We pack and palletise for food plants on contract and build our own equipment. I want our own gantry palletiser cell, about 20 a year, with two lifting heads, so one can set out the next empty pallet while the other gets on with the cases. Each head has to carry 100 kg, gripper included. Cases are 400 x 300 mm, up to 35 kg, and arrive from the rear on the plant's own line, which can end wherever you like. We need five a minute onto 800 x 800 mm wooden pallets (144 mm high, 14 kg), up to 1,800 mm with the pallet and 1,300 kg. Some loads get a cardboard sheet between layers, so the heads must handle cases, sheets and empty pallets without anyone changing tools.

Forklifts bring empties in stacks of ten and collect full pallets, both at the front, with the pallets standing 600 mm off the floor. You have 9 x 5 m of floor and 9 m of clear height. The halls are dry but full of cardboard dust. There's 400 V three-phase, 15 kW at most, and air at 6 bar. Nobody may be able to get in while it runs, yet pallets have to pass in and out without stopping it. Guarding goes to ISO 13857; the plant's line closes off the rear. The control cabinet is a separate job.

It travels on our truck, so nothing longer than 6.2 m and under 4 tonnes without the cabinet. Two fitters put it up, with the plant's crane. Aim for 90,000 euros a cell to build, again without the cabinet. We're a steel fabrication shop with a small machine room, and our mill takes about a metre.

The designer's answer:

**What has to be moved, and how fast**

Five cases a minute leaves 12 s a case. The gripper must reach the deck of a pallet at 744 mm and clear a finished load at 2,400 mm. I take a 2,000 mm lift stroke. It carries the jaws' lower edges from 720 to 2,720 mm.

The gripper comes to about 59 kg and its rotary plate with the float guides to 4 kg, so a 35 kg case makes 98 kg. The mast and its fittings add about 106 kg to the 100 kg payload. With a 120 kg carriage, each head moves about 330 kg along the gantry.

**Two heads on one pair of beams, and no cross slide**

A single beam would carry the masts at its side, at least 190 mm off centre. Each carriage would twist a 100 x 200 x 8 tube by about 0.6 mrad, over 2 mm at a gripper 4 m below. Twin beams with the masts between them take that twist away.

A cross slide would need a wider gap, two more drives and heavier carriages. The conveyors already run crosswise, so the outgoing one shifts the pallet 500 mm between two rows of cases. The plant's line must therefore end on the masts' centre line, about 1.1 m beyond the loading place.

Each carriage has 3,030 mm of travel with the other parked. The first reaches both conveyors. The second reaches the loading place and the cases.

**Beams our mill can't take**

Both carriages, taken as if at midspan, put 3.2 kN on each beam. Over 5.2 m between seats, the 100 x 200 x 8 tube sags about 2 mm, at 19 MPa. A 100 x 100 x 8 tube would sag about 12 mm.

The beams are 5.5 m long and the mill takes one. Each gets a welded flat strip, ground to 14.5 mm on the straightened beam, and a size 30 rail on top. Machined beams would go out to a contractor, which the price aim argues against.

The stands are ladders with columns of 150 x 100 x 6 tube. Hard braking of both carriages pushes 5.4 kN along the beams. Two raking braces at the far stand can take it at about 2.7 / sin 20° = 8 kN each. Knee braces stiffen the near stand, and one rear brace steadies it sideways.

**A stiff mast rather than a telescope**

A telescopic lift saves headroom but adds guides and play. At full height the one-piece mast and its cables reach 8.0 m, under the 9 m available, so I keep it simple.

A 150 mm square steel tube with 5 mm walls would weigh 102 kg at 4.5 m, and its rail seats wouldn't fit the mill. An aluminium section of our own weighs about 50 kg. Its solid corners take the screws, and it comes with straight seats and an edge for one rail. Forty masts a year use 180 m, enough to consider a die.

With the mast down, 8 m/s² of travel puts about 4.4 kN m on the guides. The blocks stand 500 mm apart, so the upper pair carries 8.8 kN. Two stays back the plate behind them.

**Belts for travel and lift**

Racks at these speeds would need regular grease above the goods. Toothed AT10 belts run dry. A pulley of 32 teeth sits between two idlers of 120 mm, with 16 teeth in mesh. Travel and lift share pulley, idlers, pins and caps. Both carriages drive along one fixed belt.

- **Travel:** 4.8 N m x 10 x 0.97 / 0.051 m = 0.91 kN rated and 2.7 kN peak, at 1.4 m/s. The peak gives 330 kg about 8 m/s².
- **Lift:** 14.7 x 10 x 0.94 / 0.051 = 2.7 kN rated, against 206 kg x 9.81 = 2.0 kN. The 20 N m brake holds 3.9 kN, about 1.9 times the load.
- **Turning:** 2.4 x 50 x 0.8 = 96 N m rated and 280 N m peak. About 7.5 kg m² at 20 rad/s² needs 150 N m.

A carriage at full speed brings ½ x 330 x 1.4² = 323 J to a pair of dampers good for 660 J. A distance sensor slows the two carriages before they meet. Should it fail, they bring 2 x 323 J plus 135 J of motor push, over the 660 J, so the controller must also compare their encoders. Each lift belt has a switch that reports slack or a break.

**One gripper for case, sheet and pallet**

Changing tools would cost time and need a rack, so each gripper carries all three. Two jaws close from 440 to 280 mm on the case's 300 mm width. A 63 mm cylinder at 6 bar gives 1,680 N a jaw. At a friction of 0.5 the pair holds 1,680 N, while a 35 kg case pulls 35 x 19.5 = 680 N at the lift's peak.

Four hooks take a pallet and fold up when the jaws work. Four suction cups on the hook arms take a sheet. Rockers keep jaws and hooks centred. The frame can float up 110 mm, and a switch stops the lift within 100 mm; from 1.38 m/s that asks 9.5 m/s². The switch's delay and the motor's inertia have yet to be reckoned in.

**Conveyors and the way in**

Four 2 m modules of one basic design make both lines. An 800 mm pallet rests on ten rollers at 79 mm pitch. At a rolling resistance of 0.05, 1,300 kg needs 640 N x 0.03 m = 19 N m, and the gearmotor gives 58.

Guides centre the empty stack and stop it under the masts. Light curtains guard both openings, and sensors between the rollers mute them for a pallet. Extra leg ties close the way beneath.

**Making twenty a year**

Twenty cells don't pay for casting tools. Frames are sawn tube and laser-cut steel plate, welded and painted, with sleeves where bolts cross hollow tube. Steel sheet is folded with an inside radius equal to its thickness. Carriage plates are aluminium, most of them laser-cut over size and finished on the mill; the largest is 860 x 650 mm. Pulleys, idlers and pins are turned. Motors, gearboxes, guides, cylinders, rollers and sensors are bought, with wipers or seals against the dust.

**Cables, assembly and service**

Cables climb the rear and knee braces, run inside the front beam and reach each carriage by an energy chain. A second chain feeds the mast. Air and bus pass through the hollow wrist.

The fitters anchor the stands, set the beams on their seats, then add the carriages and the travel belt. Each mast comes up from below and gets its stops, cap and lift belts, then its wrist and gripper. Conveyors, fence, crash barrier and cables follow. For service, a mast is let down onto its buffers before a motor or belt is changed. Each roller lifts out by itself.

**Check against the brief**

- **Two heads, 100 kg each:** met by calculation: 2.0 kN against the lift's rated 2.7 kN.
- **One head on pallets, the other on cases:** partly met. The first fetches the next pallet while the second loads, but both set down at the same loading place. The second must stand aside while the new pallet goes down. Can you live with that pause? A second loading place would take the only room for the sheet holder.
- **Cases of 400 x 300 mm, 35 kg:** 98 kg with the gripper by estimate, too close to call met. The first gripper must be weighed before release; over 65 kg with its rotary plate, its frame needs larger windows.
- **Five a minute:** four full lift strokes take 6.8 s, two traverses 1.9 s and the jaws 0.5 s, so 9.2 s of the 12. Each case takes two rises, and waiting 1.7 s for the other lift at both would make 12.6 s. While cases are being set, the controller therefore lets the other lift start a rise only as the case lift's ends: its 1.7 s fit into the (9.2 - 3.4) / 2 = 2.9 s between them. A full load of 36 cases at 35 kg leaves 36 x 2.8 = 100 s for the pallet change. Met on paper without sheets, which can't be timed before their holder is drawn; to be tested.
- **Load of 1,800 mm and 1,300 kg:** met on paper, with 320 mm over the load and 1.3 kN on each of ten rollers, at most 38 MPa in the 60 x 3 tube. Their bearings' rating for 15 kN a pallet is to be confirmed.
- **Rows across the pallet:** to be tested. The conveyor has no position encoder, and 10 ms of delay is 2 mm. If rows stray, it needs one.
- **Sheets and empty pallets without a tool change:** the gripper provides for both, but sheets are missed: the model has no holder for their stock. It must go into the 1.6 m between the conveyors, where both heads reach; how it is filled from outside the fence has to be worked out. Grip on your board is to be tested.
- **Stacks of ten, 600 mm height:** met. The infeed has no stop at its outer end, so the driver places the stack.
- **Floor and height:** met in use at 8.6 x 4.5 m and 8.0 m. In assembly, a finished mast lowered through its deck from above would reach 9.8 m. It therefore goes in from below, before its cap is on: its 4.5 m stand under the carriage's floor at 4.7 m. Raised by 1.35 m it can rest on its upper stop, with its top at 1.35 + 4.5 = 5.85 m. Met on paper; raising it by a rope through the deck is to be tested.
- **Dust:** sealed parts chosen, except the idlers' 6205 bearings, which must become 6205-2RS; life to be tested.
- **400 V and 6 bar:** met.
- **15 kW:** to be tested. The motors' shaft ratings total 14.7 kW and their losses come on top, so they must not all run at full power at once. The controller lets only one lift rise at a time: 14.7 - 4 = 10.7 kW, which leaves 4.3 kW for losses. Drives that speed up exceed their ratings for about 0.2 s, so these peaks have to be measured. On paper one lift (5.4 kW), both travel drives (7.6) and both wrists (3.4) peak at 16.4 kW, so the controller must also stagger their starts.
- **Guarding:** met on paper, with a fence of 2,200 mm and openings of about 26 x 46 mm. The widest slot under a curtain is 179 mm against a limit of 180, so it is measured on every cell. The whole stop circuit is to be tested with the cabinet.
- **Truck:** met at 5.54 m and an estimated 3,460 kg.
- **Two fitters:** to be tested.
- **20 a year, 90,000 euros:** not costed; the parts list must be priced before release. Shared drive parts, tube beams and conveyor modules of one basic design serve it.

Weak spots:

- With the mast fully down, hard travel bends it about 18 mm at the gripper. Travel belongs at the top, where it is about 2 mm.
- The jaw cylinders hang 187 mm above the jaws' lower edges and reach over the next row. Taller cases must hang below the jaws. They clear a finished load up to 320 + 187 = 507 mm; how tall are yours?
- The far braces reach about 1.5 m outside the fence, where forklifts could hit them. A crash barrier of three frames of 100 x 60 x 4 tube therefore stands round them, 450 mm high and on its own M20 anchors. It keeps 0.7 m from the fence, so as not to be a step to it. A truck of 4.3 t with its load brings 4.2 kJ at a walking pace of 1.4 m/s. Hit at the top rail, one post bends at 8.9 kN m / 0.355 m = 25 kN, with about 40 kN on its anchor, and stops the truck within 170 of the 420 mm to the braces. At twice that pace the truck gets through, and raised forks pass over the barrier. Low forks aren't all kept out either: their thin tips can enter the 40 mm gaps between the rails, and one fork fits through the 220 mm between the frames at each outer corner. This stays open: the gaps must be closed with plate, and I need your trucks' weight, speed and routes there.
- Each mast is drilled through its own rails, so a spare rail may need fitting.

I won't release the cell for building until the sheet holder, the barrier's plates and the sealed idler bearings are in the model, the first gripper is weighed and the parts list is priced. The controller's rules for lifts, encoders and starts come with the cabinet, before the first run.

design.py (build123d, millimetres) builds the pieces and their assembly, and ends with product, the parts list, where each made piece names the folder of its shop programs. Part 1 of 5:

FILE: design.py
"""Portal palletizer cell: two masts between twin beams, over two pallet conveyors.

X runs along the beams from the near stand, Y along the conveyors, Z up from the floor.
"""
import math
from collections import defaultdict

from build123d import *


X, Y, Z = Vector(1, 0, 0), Vector(0, 1, 0), Vector(0, 0, 1)
SIDES = (-1, 1)

# ISO metric threads, their clearance holes, and the lead-in of seats and spigots
PITCH = {4: 0.7, 5: 0.8, 6: 1, 8: 1.25, 10: 1.5, 12: 1.75, 16: 2, 18: 1, 20: 2.5, 33: 1.5}
GLAND_PITCH, ROD_PITCH = 1.5, 1.25  # the fine M12 threads
CLEAR = {4: 4.5, 5: 5.5, 6: 6.6, 8: 9, 10: 11, 12: 13, 16: 17.5, 18: 18.5, 20: 26}
LEAD = 0.5
RIVET_D, RIVET_L = 9, 15  # M6 rivet nuts give thin walls their thread
SLIP = 0.04  # taken off a spigot that slides into its seat

# Stands; a tube is (width, depth, wall)
SPAN = 5700
STAND_H = 5220
COLUMN = (150, 100, 6)
COLUMN_Y = 290
OUTER_Y, INNER_Y = COLUMN_Y + COLUMN[1] / 2, COLUMN_Y - COLUMN[1] / 2
COLUMN_CAP_T = 6
BASE, BASE_T, BASE_HOLES = 300, 25, 210
ANCHOR_OUT = {10: 22, 20: 55}
GUSSET_W, GUSSET_H = 65, 240
PLATE_T = 10  # heads, seats, ribs, gussets and lugs
HEAD_BACK, HEAD_REACH, HEAD_KNEE_Z, HEAD_LOW_Z = 55, 270, 4900, 4560
SEAT_L, SEAT_W, SEAT_RIB_H = 180, 80, 280
RUNG, RUNG_Z = (100, 120, 5), (3690, 4550)
KNEE, KNEE_Z, KNEE_X, KNEE_END = (60, 60, 4), 3600, 660, 70
BRACE, BRACE_END, BRACE_OFF = (100, 60, 4), 50, 75
REAR_LEAN, REAR_PIN_Z, REAR_X = 11, 4450, -20
FAR_LEAN, FAR_PIN_Z = 20, 4850
TIE = (80, 40, 3)
BRACE_FOOT, BRACE_FOOT_HOLES = (160, 280), 190
SLEEVE, SLEEVE_HOLE = (25, 3.5), 25  # keeps a bolt from crushing a hollow section
VENT = 7  # lets the air out of a tube that is welded shut
EYE_W, EYE_H, EYE_RIM, EYE_T = 114, 74, 10, 10  # cable eyes on the braces
REAR_EYES, KNEE_EYES, KNEE_EYE_OUT = (1800, 2500, 3200, 3900), (780, 980), 15

# Beams
BEAM, BEAM_Z, BEAM_X = (100, 200, 8), 5030, 95
BEAM_TOP, BEAM_LOW = BEAM_Z + BEAM[1] / 2, BEAM_Z - BEAM[1] / 2
BEAM_BOLTS = [(x, BEAM_Z + s * 45) for x in (140, 230) for s in SIDES]
BEAM_END_T = 15
STRIP = (50, 14.5)  # rail seat of 15 flat, ground on its beam, which is too long for the mill
LIMIT_CAM, LIMIT_CAM_Z = (200, 30), 5085
CAM_LEAD = 180  # a switch meets its cam so far before the buffer; braking to 0.3 m/s takes 160
CAM_SHIFT = CAM_LEAD - LIMIT_CAM[0] / 2
REST, REST_Z = (175, 58), BEAM_TOP + 2  # backs a belt tensioner, so that its bolts aren't bent
GROMMET_D, BEAM_WAYS = 50, ((480, 1750, 4995), (400, 1850, 5065))  # cables in the front beam: x in, x out, height
EARTH_AT = (55, 115)  # on a base plate

# Profile rail guides to ISO 12090-1
GUIDE_30 = dict(rail=(28, 26), pitch=80, screw=8, bore=9, sink=(14, 12), block=(97, 60), height=45, gap=6, holes=40, thread=10)
GUIDE_25 = dict(rail=(23, 22), pitch=60, screw=6, bore=7, sink=(11, 9), block=(84, 48), height=40, gap=5.5, holes=35, thread=8)
X_BLOCK_SINK, Z_BLOCK_SINK = (15, 3.5), (11, 2)  # counterbores that give the blocks' screws their reach
X_RAIL_L, Z_RAIL_L, JAW_RAIL_L = 5200, 3900, 220

# Belt drive, the same for travel and lift: AT10 belt, pulley between two idlers
BELT_PITCH, BELT_T, BELT_TOOTH, BELT_TIP = 10, 2, 2.5, 5
X_BELT_W, Z_BELT_W, Z_BELT_Y = 50, 25, 14.5
PULLEY_TEETH, PULLEY_D, PULLEY_W, PULLEY_Z = 32, 100, 60, 12
PULLEY_GAP, PULLEY_FLANK = 5.4, 25  # tooth gap to ISO 17396: its floor and the angle of its flanks
PULLEY_OFF = 85  # pulley axis to the back of the belt
BELT_MID = PULLEY_Z + PULLEY_W / 2
SHAFT_D, SHAFT_L, KEY = 32, 58, (10, 8, 50)  # DIN 6885 key
KEYWAY_TOP = SHAFT_D / 2 + 3.3
IDLER_D, IDLER_W, IDLER_RIM_D, IDLER_RIM_W, IDLER_BORE = 120, 66, 126, 5, 44  # an AT10 belt's back bends round 120 at least
IDLER_Z = BELT_MID - IDLER_W / 2
IDLERS = [(s * (PULLEY_D / 2 + BELT_T + IDLER_D / 2), PULLEY_OFF - IDLER_D / 2) for s in SIDES]
BEARING, BEARING_PRESS = (25, 52, 15), 0.02  # 6205 in an N7 seat
PIN_FOOT_D, PIN_SINK, SHOULDER_D = 56, 2, 31.5
CAP_D, CAP_T, CAP_STEP = 42, 6, 1.5
GEAR_RATIO, GEAR_PILOT, GEAR_CIRCLE = 10, 90, 120
GEAR_L, ANGLE_GEAR_AXIS, ANGLE_GEAR_REACH = 120, 98, 110
HUB_SCREW = Vector(-22, 0, 32)  # locks the motor's shaft in the gearbox
CLAMP_L, CLAMP_W, CLAMP_T, CLAMP_COVER_T, CLAMP_TEETH = 150, 90, 20, 12, 14
CLAMP_CHANNEL = BELT_T - 0.1
CLAMP_HOLES = [(x, s * 36) for x in (-55, 0, 55) for s in SIDES]
TENSION_SCREWS, TENSION_GAP = 40, 25
KEEPER, KEEPER_Y, KEEPER_SCREWS = (40, 20, 76), -60.5, 22
KEEPER_SLOT, KEEPER_GAP = Z_BELT_W + 1, 0.8  # the widest and thickest belt runs free in it

# Servo motors with brake and encoder; a socket is the x and z of its mouth, and its way along z
X_MOTOR = dict(flange=130, pilot=110, circle=145, screw=8, shaft=(24, 50), bore=0, lengths=(125, 45, 35), socket=(81, -115, 1))
Z_MOTOR = dict(X_MOTOR, lengths=(210, 50, 35), socket=(81, -205, 1))
C_MOTOR = dict(flange=90, pilot=80, circle=100, screw=6, shaft=(36, 55), bore=26, lengths=(110, 40, 30), socket=(47, -185, -1))
MOTOR_FLANGE_T = 12

# Carriage; its origin lies on the mast's axis, under the deck
CARRIAGE_X = (2000, 4830)
DECK_Z = BEAM_TOP + STRIP[1] + GUIDE_30["height"]
DECK_X, DECK_Y, DECK_T = (-455, 380), 325, 20
DECK_PAD, DECK_WAIST = 130, 205
DECK_EAR, DECK_WINDOW = (-480, (100, 230)), ((-400, -200), (-150, -55))  # the ear bears the first idler
X_BLOCKS = [(x, s * COLUMN_Y) for s in SIDES for x in (DECK_X[0] + DECK_PAD / 2, DECK_X[1] - DECK_PAD / 2)]
WALL_T, CHEEK_Y, BOX_H, NOSE_H, BOX_END, FRONT_END = 15, 180, 455, 330, 280, 100
Z_BLOCK_Z, TONGUE_Y, TONGUE_H = (-405, 95), 90, 140
STAY_L, STAY_TIP, STAY_Y, STAY_FEET, STAY_SCREW_Z = 150, 35, 22, (-170, -255), (60, 120)  # two ribs behind the tongue
X_DRIVE_X, X_BELT_Y, Z_DRIVE_Z = -320, 215, -240
DRIVE_ROOM_Y, DRIVE_ROOM_Z = 80, -102  # nose and rear cheek clear the travel drive
POST_D, POST_L, POST_STUD, POST_RELIEF = 45, 110, 18, (7.7, 3.15)
DAMPER_M, DAMPER_IN, DAMPER_L, DAMPER_STROKE = 33, 30, 190, 50  # two take 660 J, a carriage at full speed brings 320
BUFFER_D, BUFFER_L = 50, 80  # two stop a loaded mast and its motor from full speed
STOP_L = POST_L - DAMPER_IN + DAMPER_L
Z_BUFFERS, Z_SWITCH_Z, X_SWITCH_X = [(s * 35, -125) for s in SIDES], -155, -92
GAP_SENSOR = (DECK_X[0], -130, Z_DRIVE_Z)  # looks from the second carriage at the first one's lift motor
SLACK_SWITCH, SLACK_X, SLACK_Y, SLACK_ROLLER = (50, 30, 16), 155, 16, 12  # a roller switch on each lift belt
SLACK_SCREWS = [(SLACK_X - 15, s * SLACK_Y + k * 10) for s in SIDES for k in SIDES]
DECK_GLANDS = ((X_SWITCH_X, -135), (-175, -135), (295, -SLACK_Y), (295, SLACK_Y))  # M12 x 1.5
TOW_X, TOW_W, TOW_T, TOW_Y = 200, 80, 8, (-130, -180)
IO_AT, IO_HOLES = (335, 0), 160

# Mast; its origin lies in the middle of its lower end
MAST, MAST_WALL, MAST_CORNER, MAST_R, MAST_L = 150, 4, 25, 2, 4500
MAST_SCREWS = 122  # across the solid corners
MAST_Z = (2420, 1760)
MAST_LOW, Z_STROKE = 1350, 2000
MAST_HOLE_D, MAST_HOLES = 50, range(300, 4400, 200)
MAST_EDGE, PLUG_HOLE_Z = (5, 2), 205  # the edge that one rail lies against, and the way to the wrist motor's plug
Z_RAIL_Z, ANCHOR_Z, ANCHOR_HOLES = 2525, 600, 40  # middle of the rails and of the lower belt clamp
MAST_CAP_T, MAST_STOP, STOP_SCREWS = 15, (MAST, 75, 50), 26
STOP_Z = (DECK_Z - BOX_H - WALL_T - BUFFER_L - MAST_LOW - Z_STROKE - MAST_STOP[2] / 2,
          DECK_Z + DECK_T + BUFFER_L - MAST_LOW + MAST_STOP[2] / 2)
LIFT_CAM_W, LIFT_CAM_T, LIFT_CAM_SCREWS = 64, 6, (46, 160)
LIFT_CAM_Z = (DECK_Z + Z_SWITCH_Z - MAST_LOW - Z_STROKE + CAM_SHIFT, DECK_Z + Z_SWITCH_Z - MAST_LOW - CAM_SHIFT)
SWITCH_GAP = 4  # set on the thread; the switches see steel at 8
GUIDE_X = -MAST / 2 - GUIDE_25["height"]
Z_BELT_X = MAST / 2 + CLAMP_T
Z_DRIVE_X = Z_BELT_X + BELT_T + PULLEY_OFF
X_DRIVE_Y = X_BELT_Y - BELT_T - PULLEY_OFF
X_LOW = BEAM_X + STOP_L - DECK_X[0]
X_HIGH = SPAN - BEAM_X - STOP_L - DECK_X[1]
X_APART = DECK_X[1] - DECK_X[0] + STOP_L

# Screws and dowels between the carriage's plates
GUIDE_MID, CHEEK_MID = GUIDE_X - DECK_T / 2, CHEEK_Y + WALL_T / 2
DRIVE_MID, NOSE_MID = -BELT_MID - DECK_T / 2, DECK_X[0] + WALL_T / 2
GUIDE_ENDS = [(GUIDE_MID, s * 160) for s in SIDES]
GUIDE_DOWELS = [(GUIDE_MID, s * 125) for s in SIDES]
FIXED_DOWEL, SLOT_DOWEL = GUIDE_DOWELS
DOWEL_SLOT = (10, 8.05)  # in the deck, along the line of the dowels: the first places the guide plate, the second only squares it
DRIVE_ENDS = [(x, DRIVE_MID) for x in (130, 255)]
DRIVE_DOWELS = [(190, DRIVE_MID)]
DOWEL_Z = -14
REAR_ENDS = [(x, CHEEK_MID) for x in (-70, 255)]
FRONT_ENDS = [(x, -CHEEK_MID) for x in (-70, 75)]
NOSE_TOP = [(NOSE_MID, y) for y in (-90, 50)]
STAY_ENDS = [(x, s * STAY_Y) for s in SIDES for x in STAY_FEET]
STAY_SCREWS = [(GUIDE_X, s * STAY_Y, z) for s in SIDES for z in STAY_SCREW_Z]
GUIDE_SIDES = [(GUIDE_MID, z) for z in (-60, -230, -400)]
NOSE_SIDES = [(NOSE_MID, z) for z in (-130, -290)]

# Wrist, below the mast's origin
WRIST_D, WRIST_T, WRIST_RIM = 212, 30, 6
WAVE_RATIO, WAVE_D, WAVE_T, WAVE_CIRCLE = 50, 142, 28, 132
WAVE_OUT_D, WAVE_L, WAVE_OUT_CIRCLE, WAVE_SCREW = 118, 45, 100, Vector(0, 28, 10)
FLANGE_D, FLANGE_CIRCLE, FLANGE_PILOT, FLANGE_PILOT_H = 160, 125, 80, 8  # ISO 9409-1-125-6-M10
FLANGE_T, FLANGE_RIM, HOSE_BORE = 20, 4, 56
HOSE_TUBE = (24, 1.5, 280)  # keeps hose and cable off the spinning hollow shaft
FLANGE_Z = -WRIST_T - WAVE_L - FLANGE_T

# Gripper; its origin lies on the tool flange
ADAPTER, ADAPTER_T, ADAPTER_SPIGOT, ADAPTER_BORE = (290, 210), 20, 5, 70
FLOAT, FLOAT_CIRCLE, FLOAT_ANGLE, FLOAT_PIN_D = 110, 260, 35, 20  # the lift stops from full speed within 100
FLOAT_SLEEVE_D, FLOAT_SEAT, FLOAT_SLEEVE_Z, FLOAT_BORE = 40, 36, (-50, 100), 24
BALL_BUSH, BALL_BUSH_SINK = (28, 30), 1  # ISO 10285, series 1
FLOAT_RING, FLOAT_STOP, FLOAT_SWITCH_Z = (32, 6), (40, 40), 10
BUSH = dict(bore=20, d=24, rim=28, rim_t=2, length=18)
FRAME_TOP, FRAME_T = FLOAT_SLEEVE_Z[0] - FLOAT - FLOAT_STOP[1], 15
FRAME_LOW = FRAME_TOP - FRAME_T
FRAME_JAW, FRAME_HOOK = (480, 150), (188, 470)  # outer corners of the cross
BORE, BARREL, BARREL_HOLES, BARREL_L, ROD_OUT, ROD_THREAD = 63, 76, 56.5, 49, 8, 22  # ISO 21287; the rod ends in M12 x 1.25
COUPLER_D, COUPLER_L, COUPLER_STUD, ROD_NUT_H = 32, 75, 24, 6  # a floating joint keeps side loads off a jaw's piston rod
BRACKET_T, BRACKET_SCREWS = 20, (-15, 0, 15)
JAW_X, JAW_STROKE, JAW_AXIS = 230, 80, 95  # the pads close from 440 to 280, on the 400 and 300 of ISO 3394 cases
JAW_W, JAW_H, JAW_T, JAW_R, JAW_FLANGE, JAW_BLOCK_X, JAW_RAIL_Y = 400, 280, 10, 15, 110, 65, 120
JAW_SHOULDER = BARREL_L + JAW_STROKE + ROD_OUT
JAW_TAIL_X = JAW_X + COUPLER_L + JAW_SHOULDER
JAW_RAIL_X = JAW_X + JAW_BLOCK_X - JAW_STROKE / 2
PAD_H, PAD_T = 200, 10
ROCKER_Y, ROCKER_R, ROCKER_W, ROCKER_POST_D = -125, 60, 30, 40  # a rocker and two links keep the jaws centred, another the hooks
LINK_L, LINK_W, LINK_T, LINK_OFF = 235, 20, 8, 55
PIVOT_D, PIVOT_RIM, PIVOT_PLAY = 14, (22, 3.5), 0.3
HOOK_STROKE, HOOK_BARREL_Y, HOOK_AXIS, HOOK_Y = 60, 295, 40, 430
HOOK_TAIL_Y = HOOK_BARREL_Y - BARREL_L - HOOK_STROKE
HOOK_IN = 5  # this much of the stroke swings the arms inward, onto a pallet's sides or over a sheet; the rest folds them up
MODULE, PINION_TEETH, PINION_W, PINION_HUB, BACKLASH = 2, 20, 20, (32, 18), 0.15
RACK_L, RACK_W, RACK_H, RACK_AXIS, RACK_PIVOT = 145, 20, 25, 10, 38
RACK_Y = HOOK_BARREL_Y + ROD_OUT + HOOK_IN
RACK_MESH = HOOK_Y - RACK_Y
RACK_GAPS = range(-11, 4)
HOOK_LINK_W, HOOK_LINK_Z = 24, HOOK_AXIS - RACK_AXIS - PIVOT_PLAY
PINION_R = MODULE * PINION_TEETH / 2
HOOK_SHAFT_H = HOOK_AXIS - RACK_AXIS + RACK_H - MODULE + PINION_R
SLIDE_W, SLIDE_L, SLIDE_LIP, SLIDE_SCREWS = 56, 28, 8, 40
PILLOW_W, PILLOW_T, PILLOW_SCREWS = 56, 18, 32
HOOK_T, HOOK_HUB, HOOK_W, HOOK_DROP, HOOK_TOE, HOOK_TOE_H = 15, 40, 30, 495, 75, 25
HOOK_X = FRAME_HOOK[0] + BUSH["rim_t"] + 0.3
HOOK_SHAFT_L, CROSS_PIN = 420, 6
CUP_HOLDER, CUP_SCREWS, CUP_OUT, CUP_DROP = (65, 40, 20), 20, 40, 440
CUP_TILT = round(math.degrees(HOOK_IN / PINION_R))
VALVE_X, VALVE_HOLES, EJECTOR_X, EJECTOR_HOLES = 290, 170, -290, 70
HOSE_WAY, FRAME_WINDOWS = (JAW_TAIL_X - 3, 72), (200, 580)

# Energy chains and their trough
CHAIN_W, CHAIN_H, CHAIN_WALL, CHAIN_R, CHAIN_LINK = 80, 40, 4, 100, 60
TROUGH_X, TROUGH_Y, TROUGH_W, TROUGH_H, TROUGH_T = (2140, 5400), -468, 184, 50, 3
TROUGH_L = (TROUGH_X[1] - TROUGH_X[0]) / 2
CHAIN_TOP = DECK_T + TOW_T + CHAIN_H / 2
CHAIN_LOW_Z = DECK_Z + CHAIN_TOP - 2 * CHAIN_R
TROUGH_Z = CHAIN_LOW_Z - CHAIN_H / 2 - TROUGH_T
LANES = (TROUGH_Y - 43, TROUGH_Y + 43)
UPPER_RUNS = (1320, 180)
ARM_X = range(870, 5400, 700)
ARM_T, ARM_H, ARM_TIP = 10, 66, 20
LIFT_CHAIN_X, LIFT_CHAIN_Y, LIFT_CHAIN_L = 20, 125, 2660
LIFT_LEGS = (500, 840)
TERMINAL_BOX, TERMINAL_X, TERMINAL_HOLES = (200, 180, 70), 400, (216, 120)

# Conveyor modules; a module's origin lies under its middle
CONVEYORS = ((1105, -3105), (3680, -2985))  # middle of each outer end
MODULE_L, CONVEYOR_W, CONVEYOR_H = 2000, 970, 600
SIDE_Z, SIDE_FLANGE, SIDE_T = (370, 590), 43, 3
WEB_X = CONVEYOR_W / 2 - SIDE_FLANGE
ROLLER_D, ROLLER_L, ROLLER_PITCH, ROLLER_COUNT = 60, 840, 79, 25
ROLLER_Y = [(k - (ROLLER_COUNT - 1) / 2) * ROLLER_PITCH for k in range(ROLLER_COUNT)]
ROLLER_Z = CONVEYOR_H - ROLLER_D / 2
ROLLER_GAPS = [(k + 0.5) * ROLLER_PITCH for k in range(ROLLER_COUNT // 2)]
PALLET_LANE = -26  # pallets run 32 clear of the chain guard
AXLE_D, AXLE_THREAD = 17, 20
SET_SCREW = (-22.5, 0, -11.5)  # in the drive sprocket's hub
SPROCKET_TEETH, SPROCKET_ROOT, SPROCKET_TIP, SPROCKET_W, SPROCKET_X = 13, 56, 72, 9, 423  # ISO 606 10B
CHAIN_T, CHAIN_KNEE, RIDER_D, RIDER_L, RIDER_SLOT = 7, (875, 548), 50, 30, 20  # the slack run's tensioner
CROSS_BAR, CROSS_SCREWS, CROSS_Y, CROSS_Z, SPLICE_BOLTS = (20, 50), 28, 990, 425, 200
WORM_Y, WORM_X, WORM_HOLES, WORM_PLATE, WORM_PLATE_T = 902, 358, 70, (92, 110), 8
LEG, LEG_Y, LEG_LOW, LEG_TOP, LEG_SCREWS, LEG_PLUG = (40, 40, 3), 790, 70, (50, 130, 10), 96, (54, 54, 20)
LEG_TIE_Z, FOOT_T, FOOT_LUG = 325, 6, 70
GATE_TIE_Z = 165  # a second tie in the legs at each gate leaves no slot over the 180 of ISO 13857 under the curtain
LEG_X = CONVEYOR_W / 2 - 18
GUARD_L, GUARD_T, GUARD_TOP, GUARD_IN, GUARD_NOTCH = 1998, 3, 627, 406, 50
GUARD_SCREWS, CASE_SCREWS = ([s * ROLLER_GAPS[k] for s in SIDES for k in (3, outer)] for outer in (10, 11))
CHAIN_GUIDE, CHAIN_GUIDE_X = (30, 10, 1850), 427.5
RISER, RISER_X, RISER_Y = (24, 102, 35), 470, (ROLLER_Y[-6], ROLLER_Y[-1])  # blocks under the guides and the end stops
GUIDE_T, GUIDE_PLAY, GUIDE_LEAD, GUIDE_NOSE = 8, 5, (28, 250), 90
MUTING_BAR, MUTING_Y = (40, 8), [ROLLER_GAPS[k] for k in (2, 5, 8, 11)]  # two sensors each side of a curtain
END_T, END_RETURN, END_LOW, END_SCREWS = 4, 45, 8, 400
END_HOLES, END_HOLE_D, END_HOLE_Z, END_NOTCHES, END_NOTCH = 170, 50, 300, 260, (90, 165)
NIP_BAR = (804, 18, 30)  # leaves 4 to the last roller
EYE_Y, EYE_Z, EYE_POST_Z, EYE_POST_T, EYE_SCREW_Z = (-110, ROLLER_GAPS[5]), 733, (270, 748), 10, (460, 500)
EYE_SPACER, EYE_PROUD = (42, 25, 70), 10

# Guarding
FENCE_X, FENCE_Y, FENCE_H, FENCE_POST = -410, -1640, 2200, (30, 30, 3)
BAYS = {"Narrow mesh": 240, "Middle mesh": 490, "Wide mesh": 900}
MID_FENCE = (1870, -1520)
FAR_FENCE_X = 6150
FENCE_FOOT, FENCE_FOOT_T, FENCE_FOOT_HOLES = 90, 8, 58
MESH_Z, MESH_PITCH, WIRE, MESH_GAP = (130, 2180), 50, 4, 12
MESH_UPRIGHTS = 30  # pitch of the upright wires: no arm passes, to ISO 13857
CLIP, CLIP_Z = (30, 24), (280, 1180, 2130)
SIGN_Z, SIGN_H, SIGN_T, SIGN_SCREWS, FRONT_SIGN_L = 1930, 260, 2, 200, 890
GATE, GATE_H, GATE_T, GATE_LIP = (140, 240), 2600, 3, 45
GATE_X, GATE_Y = 675, 1650  # back of a yellow post from the conveyor's middle and outer end
GATE_FOOT_T, GATE_RIM, GATE_ANCHORS = 8, 8, 100
CURTAIN, CURTAIN_Y, CURTAIN_Z, CURTAIN_SCREWS = (50, 40, 1850), 50, 1575, 1500
STOP_BUTTON_Z, STOP_BUTTON_HOLES = 1350, 96
CONNECTOR_BOX, CONNECTOR_X, CONNECTOR_Z, CONNECTOR_HOLES = (300, 400, 210), -60, 640, (56, 444)
AIR_UNIT, AIR_UNIT_HOLES = (70, 240, 70), 270
BARRIER_POST, BARRIER_BAY, BARRIER_H, BARRIER_RAIL_Z = (60, 100, 4), 1000, 450, (100, 240, 380)  # the gaps of 40 still let the thin tips of a truck's forks in
BARRIERS = ((7400, -800, 0), (8000, 0, 90), (7400, 800, 180))  # x, y and turn; far enough from the fence not to be a step to it

# Pallets
PALLET, PALLET_H, BOARD, PALLET_BLOCK = 800, 144, 22, 100
PICK_LIFT = 380
STACKS = ((-2690, 10, 1400), (0, 5, -400))  # y, count, and how far it can roll
STATION_STOP = PALLET / 2 - CONVEYORS[0][1] - 1.5 * MODULE_L  # in its module: a pallet that meets it stands under the masts
MUTING_X = (PALLET_LANE - (PALLET - PALLET_BLOCK) / 2, PALLET_LANE)  # under two of the bottom boards


# ---------------------------------------------------------------- Features that many pieces share

def aim(point=(0, 0, 0), z=Z, x=None):
    """The place at a point whose own z, and x if given, lie along those ways."""
    return Location(Plane(origin=point, x_dir=x, z_dir=z))


def grid(dx, dy, at=(0, 0)):
    return [(at[0] + i * dx / 2, at[1] + j * dy / 2) for i in (SIDES if dx else (0,)) for j in (SIDES if dy else (0,))]


def ring(d, count, start=0):
    turns = [math.radians(start + k * 360 / count) for k in range(count)]
    return [(d / 2 * math.cos(a), d / 2 * math.sin(a)) for a in turns]


def level(spots, z):
    return [(x, y, z) for x, y in spots]


def about(width, middle=0):
    return middle - width / 2, middle + width / 2


def block(xs, ys, zs, mode=Mode.ADD):
    with Locations(tuple(sum(v) / 2 for v in (xs, ys, zs))):
        Box(*(abs(b - a) for a, b in (xs, ys, zs)), mode=mode)


def boss(d, length, start=(0, 0, 0), way=Z, mode=Mode.ADD):
    with Locations(aim(start, way)):
        Cylinder(d / 2, length, align=(Align.CENTER, Align.CENTER, Align.MIN), mode=mode)


def drilled(d, depth, spots, out=Z):
    """Holes into a face that looks along out."""
    with Locations(*[aim(p, out) for p in spots]):
        Cylinder(d / 2, depth, align=(Align.CENTER, Align.CENTER, Align.MAX), mode=Mode.SUBTRACT)


def tapped(m, depth, spots, out=Z, pitch=None):
    """Blind threads, with the core hole three pitches deeper."""
    pitch = pitch or PITCH[m]
    drilled(m, depth, spots, out)
    drilled(round(m - pitch + 0.01, 1), depth + 3 * pitch, spots, out)


def drill_point(d, depth, spots, out=Z):
    with Locations(*[aim(Vector(p) - out * depth, -out) for p in spots]):
        Cone(d / 2, 0, 0.3 * d, align=(Align.CENTER, Align.CENTER, Align.MIN), mode=Mode.SUBTRACT)


def reamed(d, depth, spots, out=Z):
    """Blind dowel holes, H7, with the drilled hole a little deeper."""
    core = d - 0.2
    drilled(d, depth, spots, out)
    drilled(core, depth + 0.5, spots, out)
    drill_point(core, depth + 0.5, spots, out)


def outline(corners, radius=0, plane=Plane.XY):
    """A sketch through the corners, rounded if a radius is given."""
    area = sum(a[0] * b[1] - a[1] * b[0] for a, b in zip(corners, [*corners[1:], corners[0]]))
    with BuildSketch(plane) as sketch:
        Polygon(*(corners if area > 0 else corners[::-1]), align=None)
        if radius:
            fillet(sketch.vertices(), radius)
    return sketch.sketch


def panel(xs, ys, radius=0, plane=Plane.XY):
    return outline([(xs[0], ys[0]), (xs[1], ys[0]), (xs[1], ys[1]), (xs[0], ys[1])], radius, plane)


def mirrored(half):
    """The corners of an outline that is symmetric about its y axis."""
    return [*half, *[(-x, y) for x, y in reversed(half)]]


def turned(profile, mode=Mode.ADD):
    """Revolves (diameter, z) corners about z; a third number chamfers that corner."""
    corners = [Vector(p[0] / 2, p[1]) for p in profile]
    points = []
    for k, (corner, given) in enumerate(zip(corners, profile)):
        beside = (corners[k - 1], corners[(k + 1) % len(corners)])
        points += [corner + (v - corner).normalized() * given[2] for v in beside] if len(given) > 2 else [corner]
    revolve(outline([(p.X, p.Y) for p in points], plane=Plane.XZ), Axis.Z, mode=mode)


def tube(size, z0, z1):
    """Cold-formed hollow section to EN 10219, along z."""
    width, depth, wall = size
    with BuildSketch(Plane.XY.offset(z0)) as section:
        RectangleRounded(width, depth, 2 * wall)
        RectangleRounded(width - 2 * wall, depth - 2 * wall, wall, mode=Mode.SUBTRACT)
    extrude(section.sketch, z1 - z0)


def folded(line, t, radius, plane=Plane.XY):
    """Section of a folded sheet that lies to the left of the line, with that inside radius."""
    points = [Vector(p) for p in line]
    lefts = [Z.cross((b - a).normalized()) for a, b in zip(points, points[1:])]
    others = [p + n * t for p, n in zip(points, [lefts[0], *(a + b for a, b in zip(lefts, lefts[1:])), lefts[-1]])]
    with BuildSketch(plane) as section:
        Polygon(*[(p.X, p.Y) for p in points + others[::-1]], align=None)
        for k in range(1, len(points) - 1):
            inner, outer = (others[k], points[k]) if lefts[k - 1].cross(lefts[k]).Z > 0 else (points[k], others[k])
            for corner, r in ((inner, radius), (outer, radius + t)):
                fillet(section.vertices().sort_by_distance(corner)[0], r)
    return section.sketch


def tooth_gaps(module, teeth, tip_d, backlash):
    """The gaps that a hob leaves in a wheel; a tooth stands on +x."""
    pressure, pitch_r = math.radians(20), module * teeth / 2
    base_r, root_r, top_r = pitch_r * math.cos(pressure), pitch_r - 1.25 * module, tip_d / 2 + 0.3
    tooth = module * math.pi / 2 - backlash

    def flank(r, side):
        roll = math.acos(min(base_r / r, 1))
        half = math.pi / teeth - tooth / 2 / pitch_r - (math.tan(pressure) - pressure) + (math.tan(roll) - roll)
        return r * math.cos(half), side * r * math.sin(half)

    with BuildSketch() as gap:
        with BuildLine():
            for side in SIDES:
                ThreePointArc(*[flank(r, side) for r in (root_r, (root_r + top_r) / 2, top_r)])
            ThreePointArc(flank(root_r, -1), (root_r, 0), flank(root_r, 1))
            Line(flank(top_r, -1), flank(top_r, 1))
        make_face()
    with BuildSketch() as gaps:
        with PolarLocations(0, teeth, 180 / teeth):
            add(gap.sketch)
    return gaps.sketch


def rail_screws(guide, length):
    """Where the screws stand along a rail, from its middle."""
    pitch = guide["pitch"]
    count = int((length - 30) // pitch) + 1
    return [(k - (count - 1) / 2) * pitch for k in range(count)]


def drive_spots(frame, spots):
    """Points of a unit in the coordinates of the piece that carries it."""
    return [tuple((frame * Pos(x, y)).position) for x, y in spots]


# ---------------------------------------------------------------- Stands and beams

KNEE_WAY = Vector(KNEE_X, 0, BEAM_Z - KNEE_Z)
TIE_L = BRACE_OFF + (FAR_PIN_Z - RUNG_Z[0]) * math.tan(math.radians(FAR_LEAN)) - BRACE[0] / 2 / math.cos(math.radians(FAR_LEAN))


def brace_length(lean, pin_z):
    """From the foot plate to the bolt in the lugs."""
    return (pin_z - BASE_T) / math.cos(math.radians(lean))


def make_far_column():
    with BuildPart() as column:
        tube(COLUMN, BASE_T, STAND_H - COLUMN_CAP_T)
    return column.part


def make_near_column():
    with BuildPart() as column:
        add(make_far_column())
        drilled(SLEEVE_HOLE, COLUMN[1], [(0, COLUMN[1] / 2, KNEE_Z)], Y)
    return column.part


def make_column_cap():
    with BuildPart() as cap:
        with BuildSketch():
            RectangleRounded(COLUMN[0] - COLUMN[2], COLUMN[1] - COLUMN[2], 9)
            Circle(VENT / 2, mode=Mode.SUBTRACT)
        extrude(amount=COLUMN_CAP_T)
    return cap.part


def make_base_plate():
    with BuildPart() as plate:
        with BuildSketch():
            RectangleRounded(BASE, BASE, 15)
            with GridLocations(BASE_HOLES, BASE_HOLES, 2, 2):
                Circle(CLEAR[20] / 2, mode=Mode.SUBTRACT)
        extrude(amount=BASE_T)
        drilled(10, BASE_T, level([EARTH_AT], BASE_T))
    return plate.part


def gusset(width, height):
    """A rib whose heel is clipped to clear the weld beneath it."""
    with BuildPart() as rib:
        extrude(outline([(12, 0), (width, 0), (width, 15), (12, height), (0, height), (0, 12)]), PLATE_T / 2, both=True)
    return rib.part


def make_foot_gusset():
    return gusset(GUSSET_W, GUSSET_H)


def make_seat_rib():
    return gusset(SEAT_L - 10, SEAT_RIB_H)


def make_head_plate():
    with BuildPart() as plate:
        extrude(outline([(-HEAD_BACK, 0), (HEAD_BACK, 0), (HEAD_REACH, HEAD_KNEE_Z - HEAD_LOW_Z),
                         (HEAD_REACH, STAND_H - HEAD_LOW_Z), (-HEAD_BACK, STAND_H - HEAD_LOW_Z)], 6), PLATE_T)
        drilled(CLEAR[16], PLATE_T, [(x, z - HEAD_LOW_Z, PLATE_T) for x, z in BEAM_BOLTS])
    return plate.part


def make_beam_seat():
    with BuildPart() as seat:
        extrude(panel((0, SEAT_L), about(SEAT_W), 2), PLATE_T)
    return seat.part


def rung(size, length):
    with BuildPart() as bar:
        tube(size, -length / 2, length / 2)
        drilled(VENT, size[2], [(0, size[1] / 2, 0)], Y)
    return bar.part


def make_rung():
    return rung(RUNG, 2 * INNER_Y)


def make_brace_rung():
    return rung(TIE, 2 * COLUMN_Y - BRACE[1])


def make_brace_tie():
    with BuildPart() as tie:
        tube(TIE, 0, TIE_L + TIE[0])
        split(bisect_by=Plane((0, 0, TIE_L), z_dir=Z.rotate(Axis.Y, FAR_LEAN)), keep=Keep.BOTTOM)
        drilled(VENT, TIE[2], [(0, TIE[1] / 2, TIE_L / 2)], Y)
    return tie.part


def raking_brace(lean, pin_z):
    length = brace_length(lean, pin_z)
    with BuildPart() as brace:
        tube(BRACE, -BRACE[0], length + BRACE_END)
        split(bisect_by=Plane((0, 0, 0), z_dir=Z.rotate(Axis.Y, lean)), keep=Keep.TOP)
        drilled(SLEEVE_HOLE, BRACE[1], [(0, BRACE[1] / 2, length)], Y)
    return brace.part


def make_rear_brace():
    with BuildPart() as brace:
        add(raking_brace(REAR_LEAN, REAR_PIN_Z))
        drilled(RIVET_D, BRACE[2], [(x, -BRACE[1] / 2, z) for x, z in grid(*CONNECTOR_HOLES, (0, CONNECTOR_Z))], -Y)
    return brace.part


def make_far_brace():
    return raking_brace(FAR_LEAN, FAR_PIN_Z)


def make_brace_lug():
    with BuildPart() as lug:
        extrude(outline([(0, -90), (BRACE_OFF + 35, -40), (BRACE_OFF + 35, 40), (0, 90)], 2), PLATE_T / 2, both=True)
        drilled(CLEAR[16], PLATE_T, [(BRACE_OFF, 0, PLATE_T / 2)])
    return lug.part


def make_brace_foot():
    with BuildPart() as foot:
        with BuildSketch():
            RectangleRounded(*BRACE_FOOT, 15)
            with GridLocations(0, BRACE_FOOT_HOLES, 1, 2):
                Circle(CLEAR[20] / 2, mode=Mode.SUBTRACT)
        extrude(amount=BASE_T)
    return foot.part


def make_knee_brace():
    with BuildPart() as brace:
        tube(KNEE, -KNEE_END, round(KNEE_WAY.length) + KNEE_END)
        drilled(SLEEVE_HOLE, KNEE[1], [(0, KNEE[1] / 2, z) for z in (0, KNEE_WAY.length)], Y)
    return brace.part


def sleeve(d, wall, length):
    with BuildPart() as pipe:
        boss(d, length)
        boss(d - 2 * wall, length, mode=Mode.SUBTRACT)
    return pipe.part


def make_long_sleeve():
    return sleeve(*SLEEVE, BEAM[0])


def make_short_sleeve():
    return sleeve(*SLEEVE, BRACE[1])


def make_cable_eye():
    with BuildPart() as eye:
        with BuildSketch():
            RectangleRounded(EYE_H, EYE_W, 12)
            RectangleRounded(EYE_H - 2 * EYE_RIM, EYE_W - 2 * EYE_RIM, 4, mode=Mode.SUBTRACT)
        extrude(amount=EYE_T)
    return eye.part


BEAM_SLEEVES = [*BEAM_BOLTS, *[(SPAN - x, z) for x, z in BEAM_BOLTS], (KNEE_X, BEAM_Z)]


def make_rear_beam():
    """Along z, with y upward; z = 0 lies at the near stand."""
    with BuildPart() as beam:
        tube(BEAM, BEAM_X, SPAN - BEAM_X)
        drilled(SLEEVE_HOLE, BEAM[0], [(BEAM[0] / 2, z - BEAM_Z, x) for x, z in BEAM_SLEEVES], X)
    return beam.part


def make_front_beam():
    with BuildPart() as beam:
        add(make_rear_beam())
        drilled(6, BEAM[2], [(-BEAM[0] / 2, z, x) for x, z in grid(*TERMINAL_HOLES, (TERMINAL_X, 0))], -X)
        drilled(GROMMET_D, BEAM[2], [(0, -BEAM[1] / 2, x) for x, _, _ in BEAM_WAYS], -Y)
        drilled(GROMMET_D, BEAM[2], [(-BEAM[0] / 2, z - BEAM_Z, x) for _, x, z in BEAM_WAYS], -X)
    return beam.part


def make_beam_end():
    """Closes the tube; its ear, toward +x, takes the belt's tension screws."""
    half, belt_z, belt_x = BEAM[0] / 2 - 4, DECK_Z - BELT_MID - BEAM_Z, COLUMN_Y - X_BELT_Y - CLAMP_T / 2
    low, top = 4 - BEAM[1] / 2, STAND_H - BEAM_Z
    with BuildPart() as plate:
        extrude(outline([(-half, low), (half, low), (half, belt_z - 45), (belt_x + 22, belt_z - 45),
                         (belt_x + 22, top), (-half, top)], 12), BEAM_END_T / 2, both=True)
        drilled(CLEAR[10], BEAM_END_T, level(grid(0, TENSION_SCREWS, (belt_x, belt_z)), BEAM_END_T / 2))
        drilled(10, BEAM_END_T, [(0, DECK_Z + DECK_T / 2 - BEAM_Z, BEAM_END_T / 2)])
    return plate.part


def make_rail_strip():
    """On the erected portal the front rail is set to a straightedge and the rear one to a gauge; these holes are spotted through them."""
    with BuildPart() as strip:
        block(about(X_RAIL_L), about(STRIP[0]), (0, STRIP[1]))
        drilled(8, STRIP[1], [(x, 0, STRIP[1]) for x in rail_screws(GUIDE_30, X_RAIL_L)])
    return strip.part


def make_limit_cam():
    with BuildPart() as cam:
        with BuildSketch():
            RectangleRounded(*LIMIT_CAM, 3)
        extrude(amount=PLATE_T)
    return cam.part


def make_tensioner_rest():
    with BuildPart() as rest:
        extrude(panel(about(REST[0]), (0, REST[1]), 2), PLATE_T)
    return rest.part


def make_trough_arm():
    """A cradle that stands out from the front beam along its x; the trough lies on y = 0."""
    reach = -TROUGH_Y + TROUGH_W / 2 + 2 - OUTER_Y
    with BuildPart() as arm:
        extrude(outline([(0, -ARM_H), (reach + ARM_TIP, -ARM_TIP), (reach + ARM_TIP, TROUGH_H), (reach, TROUGH_H),
                         (reach, 0), (ARM_TIP, 0), (ARM_TIP, TROUGH_H), (0, TROUGH_H)], 2), ARM_T / 2, both=True)
    return arm.part


TROUGH_LINE = [(-TROUGH_W / 2, TROUGH_H), (-TROUGH_W / 2, 0), (TROUGH_W / 2, 0), (TROUGH_W / 2, TROUGH_H)]
CHAIN_SCREWS, CHAIN_TAB = 60, 30  # end brackets of the energy chains


def make_trough():
    with BuildPart() as trough:
        extrude(folded(TROUGH_LINE, TROUGH_T, TROUGH_T), TROUGH_L)
        drilled(RIVET_D, TROUGH_T, [(y - TROUGH_Y + s * CHAIN_SCREWS / 2, TROUGH_T, CHAIN_TAB / 2) for y in LANES for s in SIDES], Y)
    return trough.part


def make_buffer_post():
    (neck, wide), deep, pitch, mouth = POST_RELIEF, DAMPER_IN + 3, PITCH[DAMPER_M], [(0, 0, POST_L)]
    with BuildPart() as post:
        turned([(0, -POST_STUD), (10, -POST_STUD, 1), (10, -wide), (neck, -wide), (neck, 0), (POST_D, 0, LEAD),
                (POST_D, POST_L, LEAD), (0, POST_L)])
        tapped(DAMPER_M, deep, mouth)
        drill_point(DAMPER_M - pitch, deep + 3 * pitch, mouth)
        drilled(9, POST_D, [(POST_D / 2, 0, POST_L / 4)], X)  # for a tommy bar
    return post.part


DAMPER_CAP = (25, 15)
DAMPER_NOSE = DAMPER_L - DAMPER_IN - DAMPER_CAP[1] - DAMPER_STROKE


def make_damper():
    """Screwed in down to its lock ring, which stands on z = 0."""
    with BuildPart() as body:
        turned([(0, -DAMPER_IN), (DAMPER_M, -DAMPER_IN, 1), (DAMPER_M, 0), (40, 0), (40, 6.5), (DAMPER_M, 6.5),
                (DAMPER_M, DAMPER_NOSE, 1), (0, DAMPER_NOSE)])
        drilled(10.1, DAMPER_STROKE + 20, [(0, 0, DAMPER_NOSE)])
    return body.part


def make_damper_rod():
    (cap, high), neck = DAMPER_CAP, DAMPER_NOSE + DAMPER_STROKE
    with BuildPart() as rod:
        turned([(0, DAMPER_NOSE - 20), (10, DAMPER_NOSE - 20), (10, neck), (cap, neck), (cap, neck + high, 2), (0, neck + high)])
    return rod.part


# ---------------------------------------------------------------- Guides and belt drives

def rail_section(guide, play=0):
    w, h = guide["rail"][0] / 2 + play, guide["rail"][1]
    return outline(mirrored([(w, 0), (w, h - 17), (w - 3, h - 14), (w - 3, h - 10), (w, h - 7), (w, h + play)]), plane=Plane.YZ)


def rail(guide, length):
    spots = [(x, 0, guide["rail"][1]) for x in rail_screws(guide, length)]
    with BuildPart() as bar:
        extrude(rail_section(guide), length / 2, both=True)
        drilled(guide["bore"], guide["rail"][1], spots)
        drilled(*guide["sink"], spots)
    return bar.part


def guide_block(guide):
    (length, width), top = guide["block"], guide["height"]
    with BuildPart() as runner:
        block(about(length - 26), about(width), (guide["gap"], top))
        block(about(length), about(width - 2), (guide["gap"], top - 2))  # end caps with wipers
        extrude(rail_section(guide, SLIP), length, both=True, mode=Mode.SUBTRACT)
        drilled(guide["screw"], guide["thread"], level(grid(guide["holes"], guide["holes"]), top))
        boss(7, 8, (length / 2, 0, top - 10), X)  # grease nipple
    return runner.part


def make_x_rail():
    return rail(GUIDE_30, X_RAIL_L)


def make_z_rail():
    return rail(GUIDE_25, Z_RAIL_L)


def make_jaw_rail():
    return rail(GUIDE_25, JAW_RAIL_L)


def make_block_30():
    return guide_block(GUIDE_30)


def make_block_25():
    return guide_block(GUIDE_25)


def pulley_gaps(d):
    """The four corners of each tooth gap, carried out to about that diameter; a tooth stands on +x."""
    floor = PULLEY_D / 2 - BELT_TOOTH
    mouth = PULLEY_GAP / 2 + (d / 2 - floor) * math.tan(math.radians(PULLEY_FLANK))
    gap = [Vector(d / 2, -mouth), Vector(floor, -PULLEY_GAP / 2), Vector(floor, PULLEY_GAP / 2), Vector(d / 2, mouth)]
    return [[tuple(p.rotate(Axis.Z, (k + 0.5) * 360 / PULLEY_TEETH))[:2] for p in gap] for k in range(PULLEY_TEETH)]


def make_pulley():
    with BuildPart() as pulley:
        turned([(SHAFT_D, 0, LEAD), (PULLEY_D, 0, LEAD), (PULLEY_D, PULLEY_W, LEAD), (SHAFT_D, PULLEY_W, LEAD)])
        with BuildSketch():
            for gap in pulley_gaps(PULLEY_D):
                Polygon(*gap[::-1], align=None)
        extrude(amount=PULLEY_W, dir=Z, mode=Mode.SUBTRACT)
        block((0, KEYWAY_TOP), about(KEY[0]), (0, PULLEY_W), Mode.SUBTRACT)
    return pulley.part


def make_key():
    """Lies along z, from its bottom at x = 0."""
    with BuildPart() as key:
        with BuildSketch(Plane.YZ):
            SlotOverall(KEY[2], KEY[0], rotation=90)
        extrude(amount=KEY[1])
    return key.part


def make_idler():
    seat, deep = BEARING[1] - BEARING_PRESS, BEARING[2]
    with BuildPart() as idler:
        turned([(seat, 0, LEAD), (IDLER_RIM_D, 0, LEAD), (IDLER_RIM_D, IDLER_RIM_W), (IDLER_D, IDLER_RIM_W),
                (IDLER_D, IDLER_W - IDLER_RIM_W), (IDLER_RIM_D, IDLER_W - IDLER_RIM_W), (IDLER_RIM_D, IDLER_W, LEAD),
                (seat, IDLER_W, LEAD), (seat, IDLER_W - deep), (IDLER_BORE, IDLER_W - deep), (IDLER_BORE, deep), (seat, deep)])
    return idler.part


def make_idler_pin():
    end = IDLER_Z + IDLER_W - 0.5
    with BuildPart() as pin:
        turned([(CLEAR[12], -PIN_SINK), (PIN_FOOT_D - SLIP, -PIN_SINK, LEAD), (PIN_FOOT_D - SLIP, IDLER_Z - 2, LEAD),
                (SHOULDER_D, IDLER_Z - 2), (SHOULDER_D, IDLER_Z), (BEARING[0], IDLER_Z), (BEARING[0], end, 1), (CLEAR[12], end)])
    return pin.part


def make_idler_spacer():
    with BuildPart() as spacer:
        length = IDLER_W - 2 * BEARING[2]
        turned([(BEARING[0] + 0.2, 0, 0.3), (SHOULDER_D, 0, 0.3), (SHOULDER_D, length, 0.3), (BEARING[0] + 0.2, length, 0.3)])
    return spacer.part


def make_end_cap():
    """Holds a pulley or an idler's bearings; its step is at z = 0."""
    with BuildPart() as cap:
        turned([(CLEAR[12], 0), (SHOULDER_D, 0, 0.3), (SHOULDER_D, CAP_STEP), (CAP_D, CAP_STEP, 0.3),
                (CAP_D, CAP_STEP + CAP_T, 1), (CLEAR[12], CAP_STEP + CAP_T)])
    return cap.part


def make_bearing_inner():
    with BuildPart() as race:
        turned([(BEARING[0], 0, LEAD), (33.6, 0), (33.6, BEARING[2]), (BEARING[0], BEARING[2], LEAD)])
    return race.part


def make_bearing_outer():
    with BuildPart() as race:
        turned([(34.2, 0), (BEARING[1], 0, LEAD), (BEARING[1], BEARING[2], LEAD), (34.2, BEARING[2])])
    return race.part


CLAMP_GROOVES = [(k - (CLAMP_TEETH - 1) / 2) * BELT_PITCH for k in range(CLAMP_TEETH)]
GROOVE_L, FLANK_SPREAD = 2 * Z_BELT_Y + Z_BELT_W, BELT_TOOTH * math.tan(math.radians(PULLEY_FLANK))
TOOTH = mirrored([(BELT_TIP / 2, -BELT_TOOTH), (BELT_TIP / 2 + FLANK_SPREAD, 0)])
X_CLAMP_X = BEAM_X + TENSION_GAP + CLAMP_L / 2
X_BELT_L = SPAN - 2 * X_CLAMP_X
Z_BELT_L = MAST_L - TENSION_GAP - CLAMP_L / 2 - ANCHOR_Z


def belt(length, width):
    # From clamp to clamp along x, its back upward; drawn straight past its travelling loops, with teeth only in the clamps
    with BuildPart() as strand:
        block((-CLAMP_L / 2, length + CLAMP_L / 2), about(width), (0, BELT_T))
        with BuildSketch(Plane.XZ):
            with Locations(*[(end + x, 0) for end in (0, length) for x in CLAMP_GROOVES]):
                Polygon(*TOOTH, align=None)
        extrude(amount=width / 2, both=True)
    return strand.part

def belt_loop(width):
    """The part of a belt that leaves the straight, round both idlers and the pulley, with its sixteen teeth in mesh."""
    reach, rise = IDLERS[1]
    with BuildPart() as loop:
        with BuildSketch():
            add(panel((-reach, reach), (rise, PULLEY_OFF)))
            with Locations(*IDLERS):
                Circle(IDLER_D / 2 + BELT_T, mode=Mode.INTERSECT)
                Circle(IDLER_D / 2, mode=Mode.SUBTRACT)
        extrude(amount=width / 2, both=True)
        for s in SIDES:
            block((s * PULLEY_D / 2, s * (PULLEY_D / 2 + BELT_T)), (0, rise), about(width))
        revolve(panel((-PULLEY_D / 2 - BELT_T, -PULLEY_D / 2), about(width), plane=Plane.XZ), Axis.Z, 180)
        with BuildSketch():
            with PolarLocations(PULLEY_D / 2 + 0.05, PULLEY_TEETH // 2, 180 + 180 / PULLEY_TEETH, 180):
                Polygon(*TOOTH, rotation=-90, align=None)
        extrude(amount=width / 2, both=True)
    return loop.part


def make_x_belt():
    return belt(X_BELT_L, X_BELT_W)


def make_z_belt():
    return belt(Z_BELT_L, Z_BELT_W)


def make_x_belt_loop():
    return belt_loop(X_BELT_W)


def make_z_belt_loop():
    return belt_loop(Z_BELT_W)


def toothed_clamp(width):
    """The belt lies along x on z = 0, its teeth in grooves with the section of the pulley's gaps."""
    extrude(panel(about(CLAMP_L), about(width), 3), -CLAMP_T)
    with BuildSketch() as grooves:
        with Locations(*[(x, 0) for x in CLAMP_GROOVES]):
            SlotCenterToCenter(GROOVE_L, PULLEY_GAP + 2 * FLANK_SPREAD, rotation=90)
    extrude(grooves.sketch, -BELT_TOOTH, taper=PULLEY_FLANK, mode=Mode.SUBTRACT)
    drilled(8, CLAMP_T, level(CLAMP_HOLES, 0))


def make_belt_tensioner():
    with BuildPart() as clamp:
        toothed_clamp(CLAMP_W)
        tapped(10, 30, [(CLAMP_L / 2, s * TENSION_SCREWS / 2, -CLAMP_T / 2) for s in SIDES], X)
    return clamp.part


def make_belt_anchor():
    with BuildPart() as clamp:
        toothed_clamp(MAST)
        drilled(CLEAR[10], CLAMP_T, level(grid(ANCHOR_HOLES, MAST_SCREWS), 0))
    return clamp.part


def make_belt_keeper():
    """Stands behind the lift's pulley: it keeps the two belts apart and in their teeth."""
    wide, thick, high = KEEPER
    with BuildPart() as keeper:
        block(about(wide), about(thick, KEEPER_Y), (0, high))
        for s in SIDES:
            block(about(wide), (-PULLEY_D / 2 - BELT_T - KEEPER_GAP, 0), about(KEEPER_SLOT, BELT_MID + s * Z_BELT_Y), Mode.SUBTRACT)
        drilled(CLEAR[6], high, level(grid(KEEPER_SCREWS, 0, (0, KEEPER_Y)), high))
    return keeper.part


def clamp_cover(width, lanes):
    with BuildPart() as cover:
        extrude(panel(about(CLAMP_L), about(CLAMP_W), 3), CLAMP_COVER_T)
        for y in lanes:
            block(about(CLAMP_L), about(width + 0.2, y), (0, CLAMP_CHANNEL), Mode.SUBTRACT)
        drilled(CLEAR[8], CLAMP_COVER_T, level(CLAMP_HOLES, CLAMP_COVER_T))
    return cover.part


def make_clamp_cover():
    return clamp_cover(X_BELT_W, [0])


def make_twin_clamp_cover():
    return clamp_cover(Z_BELT_W, about(2 * Z_BELT_Y))


# ---------------------------------------------------------------- Bought drives; shafts point along +z from the flange

MOTOR_SEAT = {"X": Pos(0, 0, -GEAR_L) * Rot(0, 0, -90), "Z": aim((0, -ANGLE_GEAR_REACH, -ANGLE_GEAR_AXIS), Y, -X)}
SHAFT_Z = DECK_T + PULLEY_Z
KEY_AT = Pos(SHAFT_D / 2 - 5, 0, SHAFT_Z + SHAFT_L / 2)


def make_gear_case(axis):
    with BuildPart() as case:
        turned([(0, -70), (94, -70), (94, 0), (GEAR_PILOT - SLIP, 0), (GEAR_PILOT - SLIP, SHAFT_Z - 2, 1), (0, SHAFT_Z - 2)])
        extrude(panel(about(104), about(104), 6), -14)
        if axis == "Z":
            extrude(panel(about(100), about(100), 8, Plane.XY.offset(-ANGLE_GEAR_AXIS)), 50, both=True)  # bevel stage
        with Locations(MOTOR_SEAT[axis]):
            block(about(X_MOTOR["flange"]), about(X_MOTOR["flange"]), (0, 22))
            boss(92, 62)
            boss(X_MOTOR["pilot"], 5, mode=Mode.SUBTRACT)
            boss(45, 60.1, mode=Mode.SUBTRACT)
            boss(16.2, 90, mode=Mode.SUBTRACT)
            boss(10, 60, Z * HUB_SCREW.Z, -X, Mode.SUBTRACT)
            drilled(8, 18, level(ring(X_MOTOR["circle"], 4, 45), 0), -Z)
        boss(40.2, SHAFT_Z, mode=Mode.SUBTRACT)
        boss(76.2, 40.2, (0, 0, -40.1), mode=Mode.SUBTRACT)
        if axis == "Z":
            boss(49.2, ANGLE_GEAR_AXIS + 12.1, way=-Z, mode=Mode.SUBTRACT)
        drilled(8, 14, level(ring(GEAR_CIRCLE, 4, 45), 0))
    return case.part


def make_gear_output(axis):
    """Planet carrier and output shaft."""
    with BuildPart() as shaft:
        turned([(0, -40), (76, -40), (76, 0), (40, 0), (40, SHAFT_Z), (SHAFT_D, SHAFT_Z),
                (SHAFT_D, SHAFT_Z + SHAFT_L, 1), (0, SHAFT_Z + SHAFT_L)])
        if axis == "Z":
            boss(49, ANGLE_GEAR_AXIS + 12, way=-Z)
        else:
            drilled(16.4, 6, [(0, 0, -40)], -Z)
        add(KEY_AT * make_key(), mode=Mode.SUBTRACT)
        drilled(12, 28, [(0, 0, SHAFT_Z + SHAFT_L)])
    return shaft.part


def make_gear_input():
    """Sun shaft with the hub for the motor, from the motor's flange."""
    d, length = X_MOTOR["shaft"]
    with BuildPart() as sun:
        turned([(d, 8, LEAD), (44, 8), (44, 60), (16, 60), (16, 85), (0, 85), (0, length + 2), (d, length + 2)])
        block((0, d / 2 + 3.3), about(8), (8, length + 2), Mode.SUBTRACT)
        drilled(6, 12, [HUB_SCREW], -X)
    return sun.part


def motor_shell(motor, z0, z1):
    """The square housing, its corners relieved for the flange screws."""
    with BuildSketch(Plane.XY.offset(z0)) as section:
        Rectangle(motor["flange"], motor["flange"])
        with GridLocations(motor["flange"], motor["flange"], 2, 2):
            RectangleRounded(motor["flange"] * 0.4, motor["flange"] * 0.4, 8, mode=Mode.SUBTRACT)
    extrude(section.sketch, z1 - z0)


def motor_socket(motor):
    """Mouth and outward way of the keyed M23 socket for power, brake and encoder; its plug is 28 across."""
    x, z, way = motor["socket"]
    return Vector(x, 0, z), Z * way


def make_stator(motor):
    length = motor["lengths"][0]
    with BuildPart() as stator:
        extrude(panel(about(motor["flange"]), about(motor["flange"]), 6), -MOTOR_FLANGE_T)
        motor_shell(motor, -length, -MOTOR_FLANGE_T)
        turned([(0, 0), (motor["pilot"] - SLIP, 0), (motor["pilot"] - SLIP, 3.5, LEAD), (0, 3.5)])
        drilled(motor["shaft"][0] + 0.2, length + 4, [(0, 0, 4)])
        drilled(motor["flange"] * 0.6 + 1, length - 39.8, [(0, 0, -19.9)])
        drilled(CLEAR[motor["screw"]], MOTOR_FLANGE_T, level(ring(motor["circle"], 4, 45), 0))
    return stator.part


def make_rotor(motor):
    (d, out), (length, brake, _) = motor["shaft"], motor["lengths"]
    tail = -length - brake - 15
    with BuildPart() as rotor:
        turned([(motor["bore"], tail), (d, tail), (d, out, 1), (motor["bore"], out)])
        for size, z0, z1 in ((0.6, 20 - length, -20), (0.7, -length - 20, -length - 12)):  # magnets, brake disc
            turned([(d, z0), (motor["flange"] * size, z0), (motor["flange"] * size, z1), (d, z1)])
        block((d / 2 - 2, d / 2 + 3), about(8), (out - 22, out - 2))  # key
    return rotor.part


def make_brake(motor):
    length, brake, _ = motor["lengths"]
    mouth, out = motor_socket(motor)
    with BuildPart() as housing:
        motor_shell(motor, -length - brake, -length)
        drilled(motor["shaft"][0] + 1, brake, [(0, 0, -length)])
        drilled(motor["flange"] * 0.7 + 2, 8.6, [(0, 0, -length - 11.7)])
        block((motor["flange"] / 2 - 8, mouth.X + 11), about(24), about(24, mouth.Z - 38 * out.Z))
        boss(21, 26, mouth, -out)
    return housing.part


def make_encoder(motor):
    top, end, d = -sum(motor["lengths"][:2]), -sum(motor["lengths"]), motor["flange"] * 0.8
    with BuildPart() as cover:
        turned([(motor["bore"], end), (d, end, 4), (d, top), (motor["shaft"][0] + 1, top),
                (motor["shaft"][0] + 1, top - 16), (motor["bore"], top - 16)])
    return cover.part


WAVE_SCREWS, WAVE_OUT_SCREWS = ring(WAVE_CIRCLE, 12, 15), ring(WAVE_OUT_CIRCLE, 16, 180 / 16)


def make_wave_case():
    """Outer ring of the crossed-roller bearing, with the flexspline; it hangs from z = 0."""
    with BuildPart() as case:
        turned([(50.2, 0), (WAVE_D - SLIP, 0, LEAD), (WAVE_D - SLIP, -WAVE_T, LEAD), (WAVE_OUT_D + 0.2, -WAVE_T),
                (WAVE_OUT_D + 0.2, -20), (WAVE_OUT_D + 6.2, -17), (WAVE_OUT_D + 0.2, -14), (WAVE_OUT_D + 0.2, -5),
                (82, -5), (82, -38), (80, -38), (80, -5), (50.2, -5)])
        drilled(CLEAR[5], WAVE_T, level(WAVE_SCREWS, 0))
    return case.part


def make_wave_output():
    """Circular spline and inner ring of the crossed-roller bearing."""
    with BuildPart() as output:
        turned([(82.2, -6), (WAVE_OUT_D, -6), (WAVE_OUT_D, -14), (WAVE_OUT_D + 6, -17), (WAVE_OUT_D - SLIP, -20),
                (WAVE_OUT_D - SLIP, -WAVE_L, LEAD), (50.2, -WAVE_L), (50.2, -40), (82.2, -40)])
        drilled(5, 12, level(WAVE_OUT_SCREWS, -WAVE_L), -Z)
    return output.part
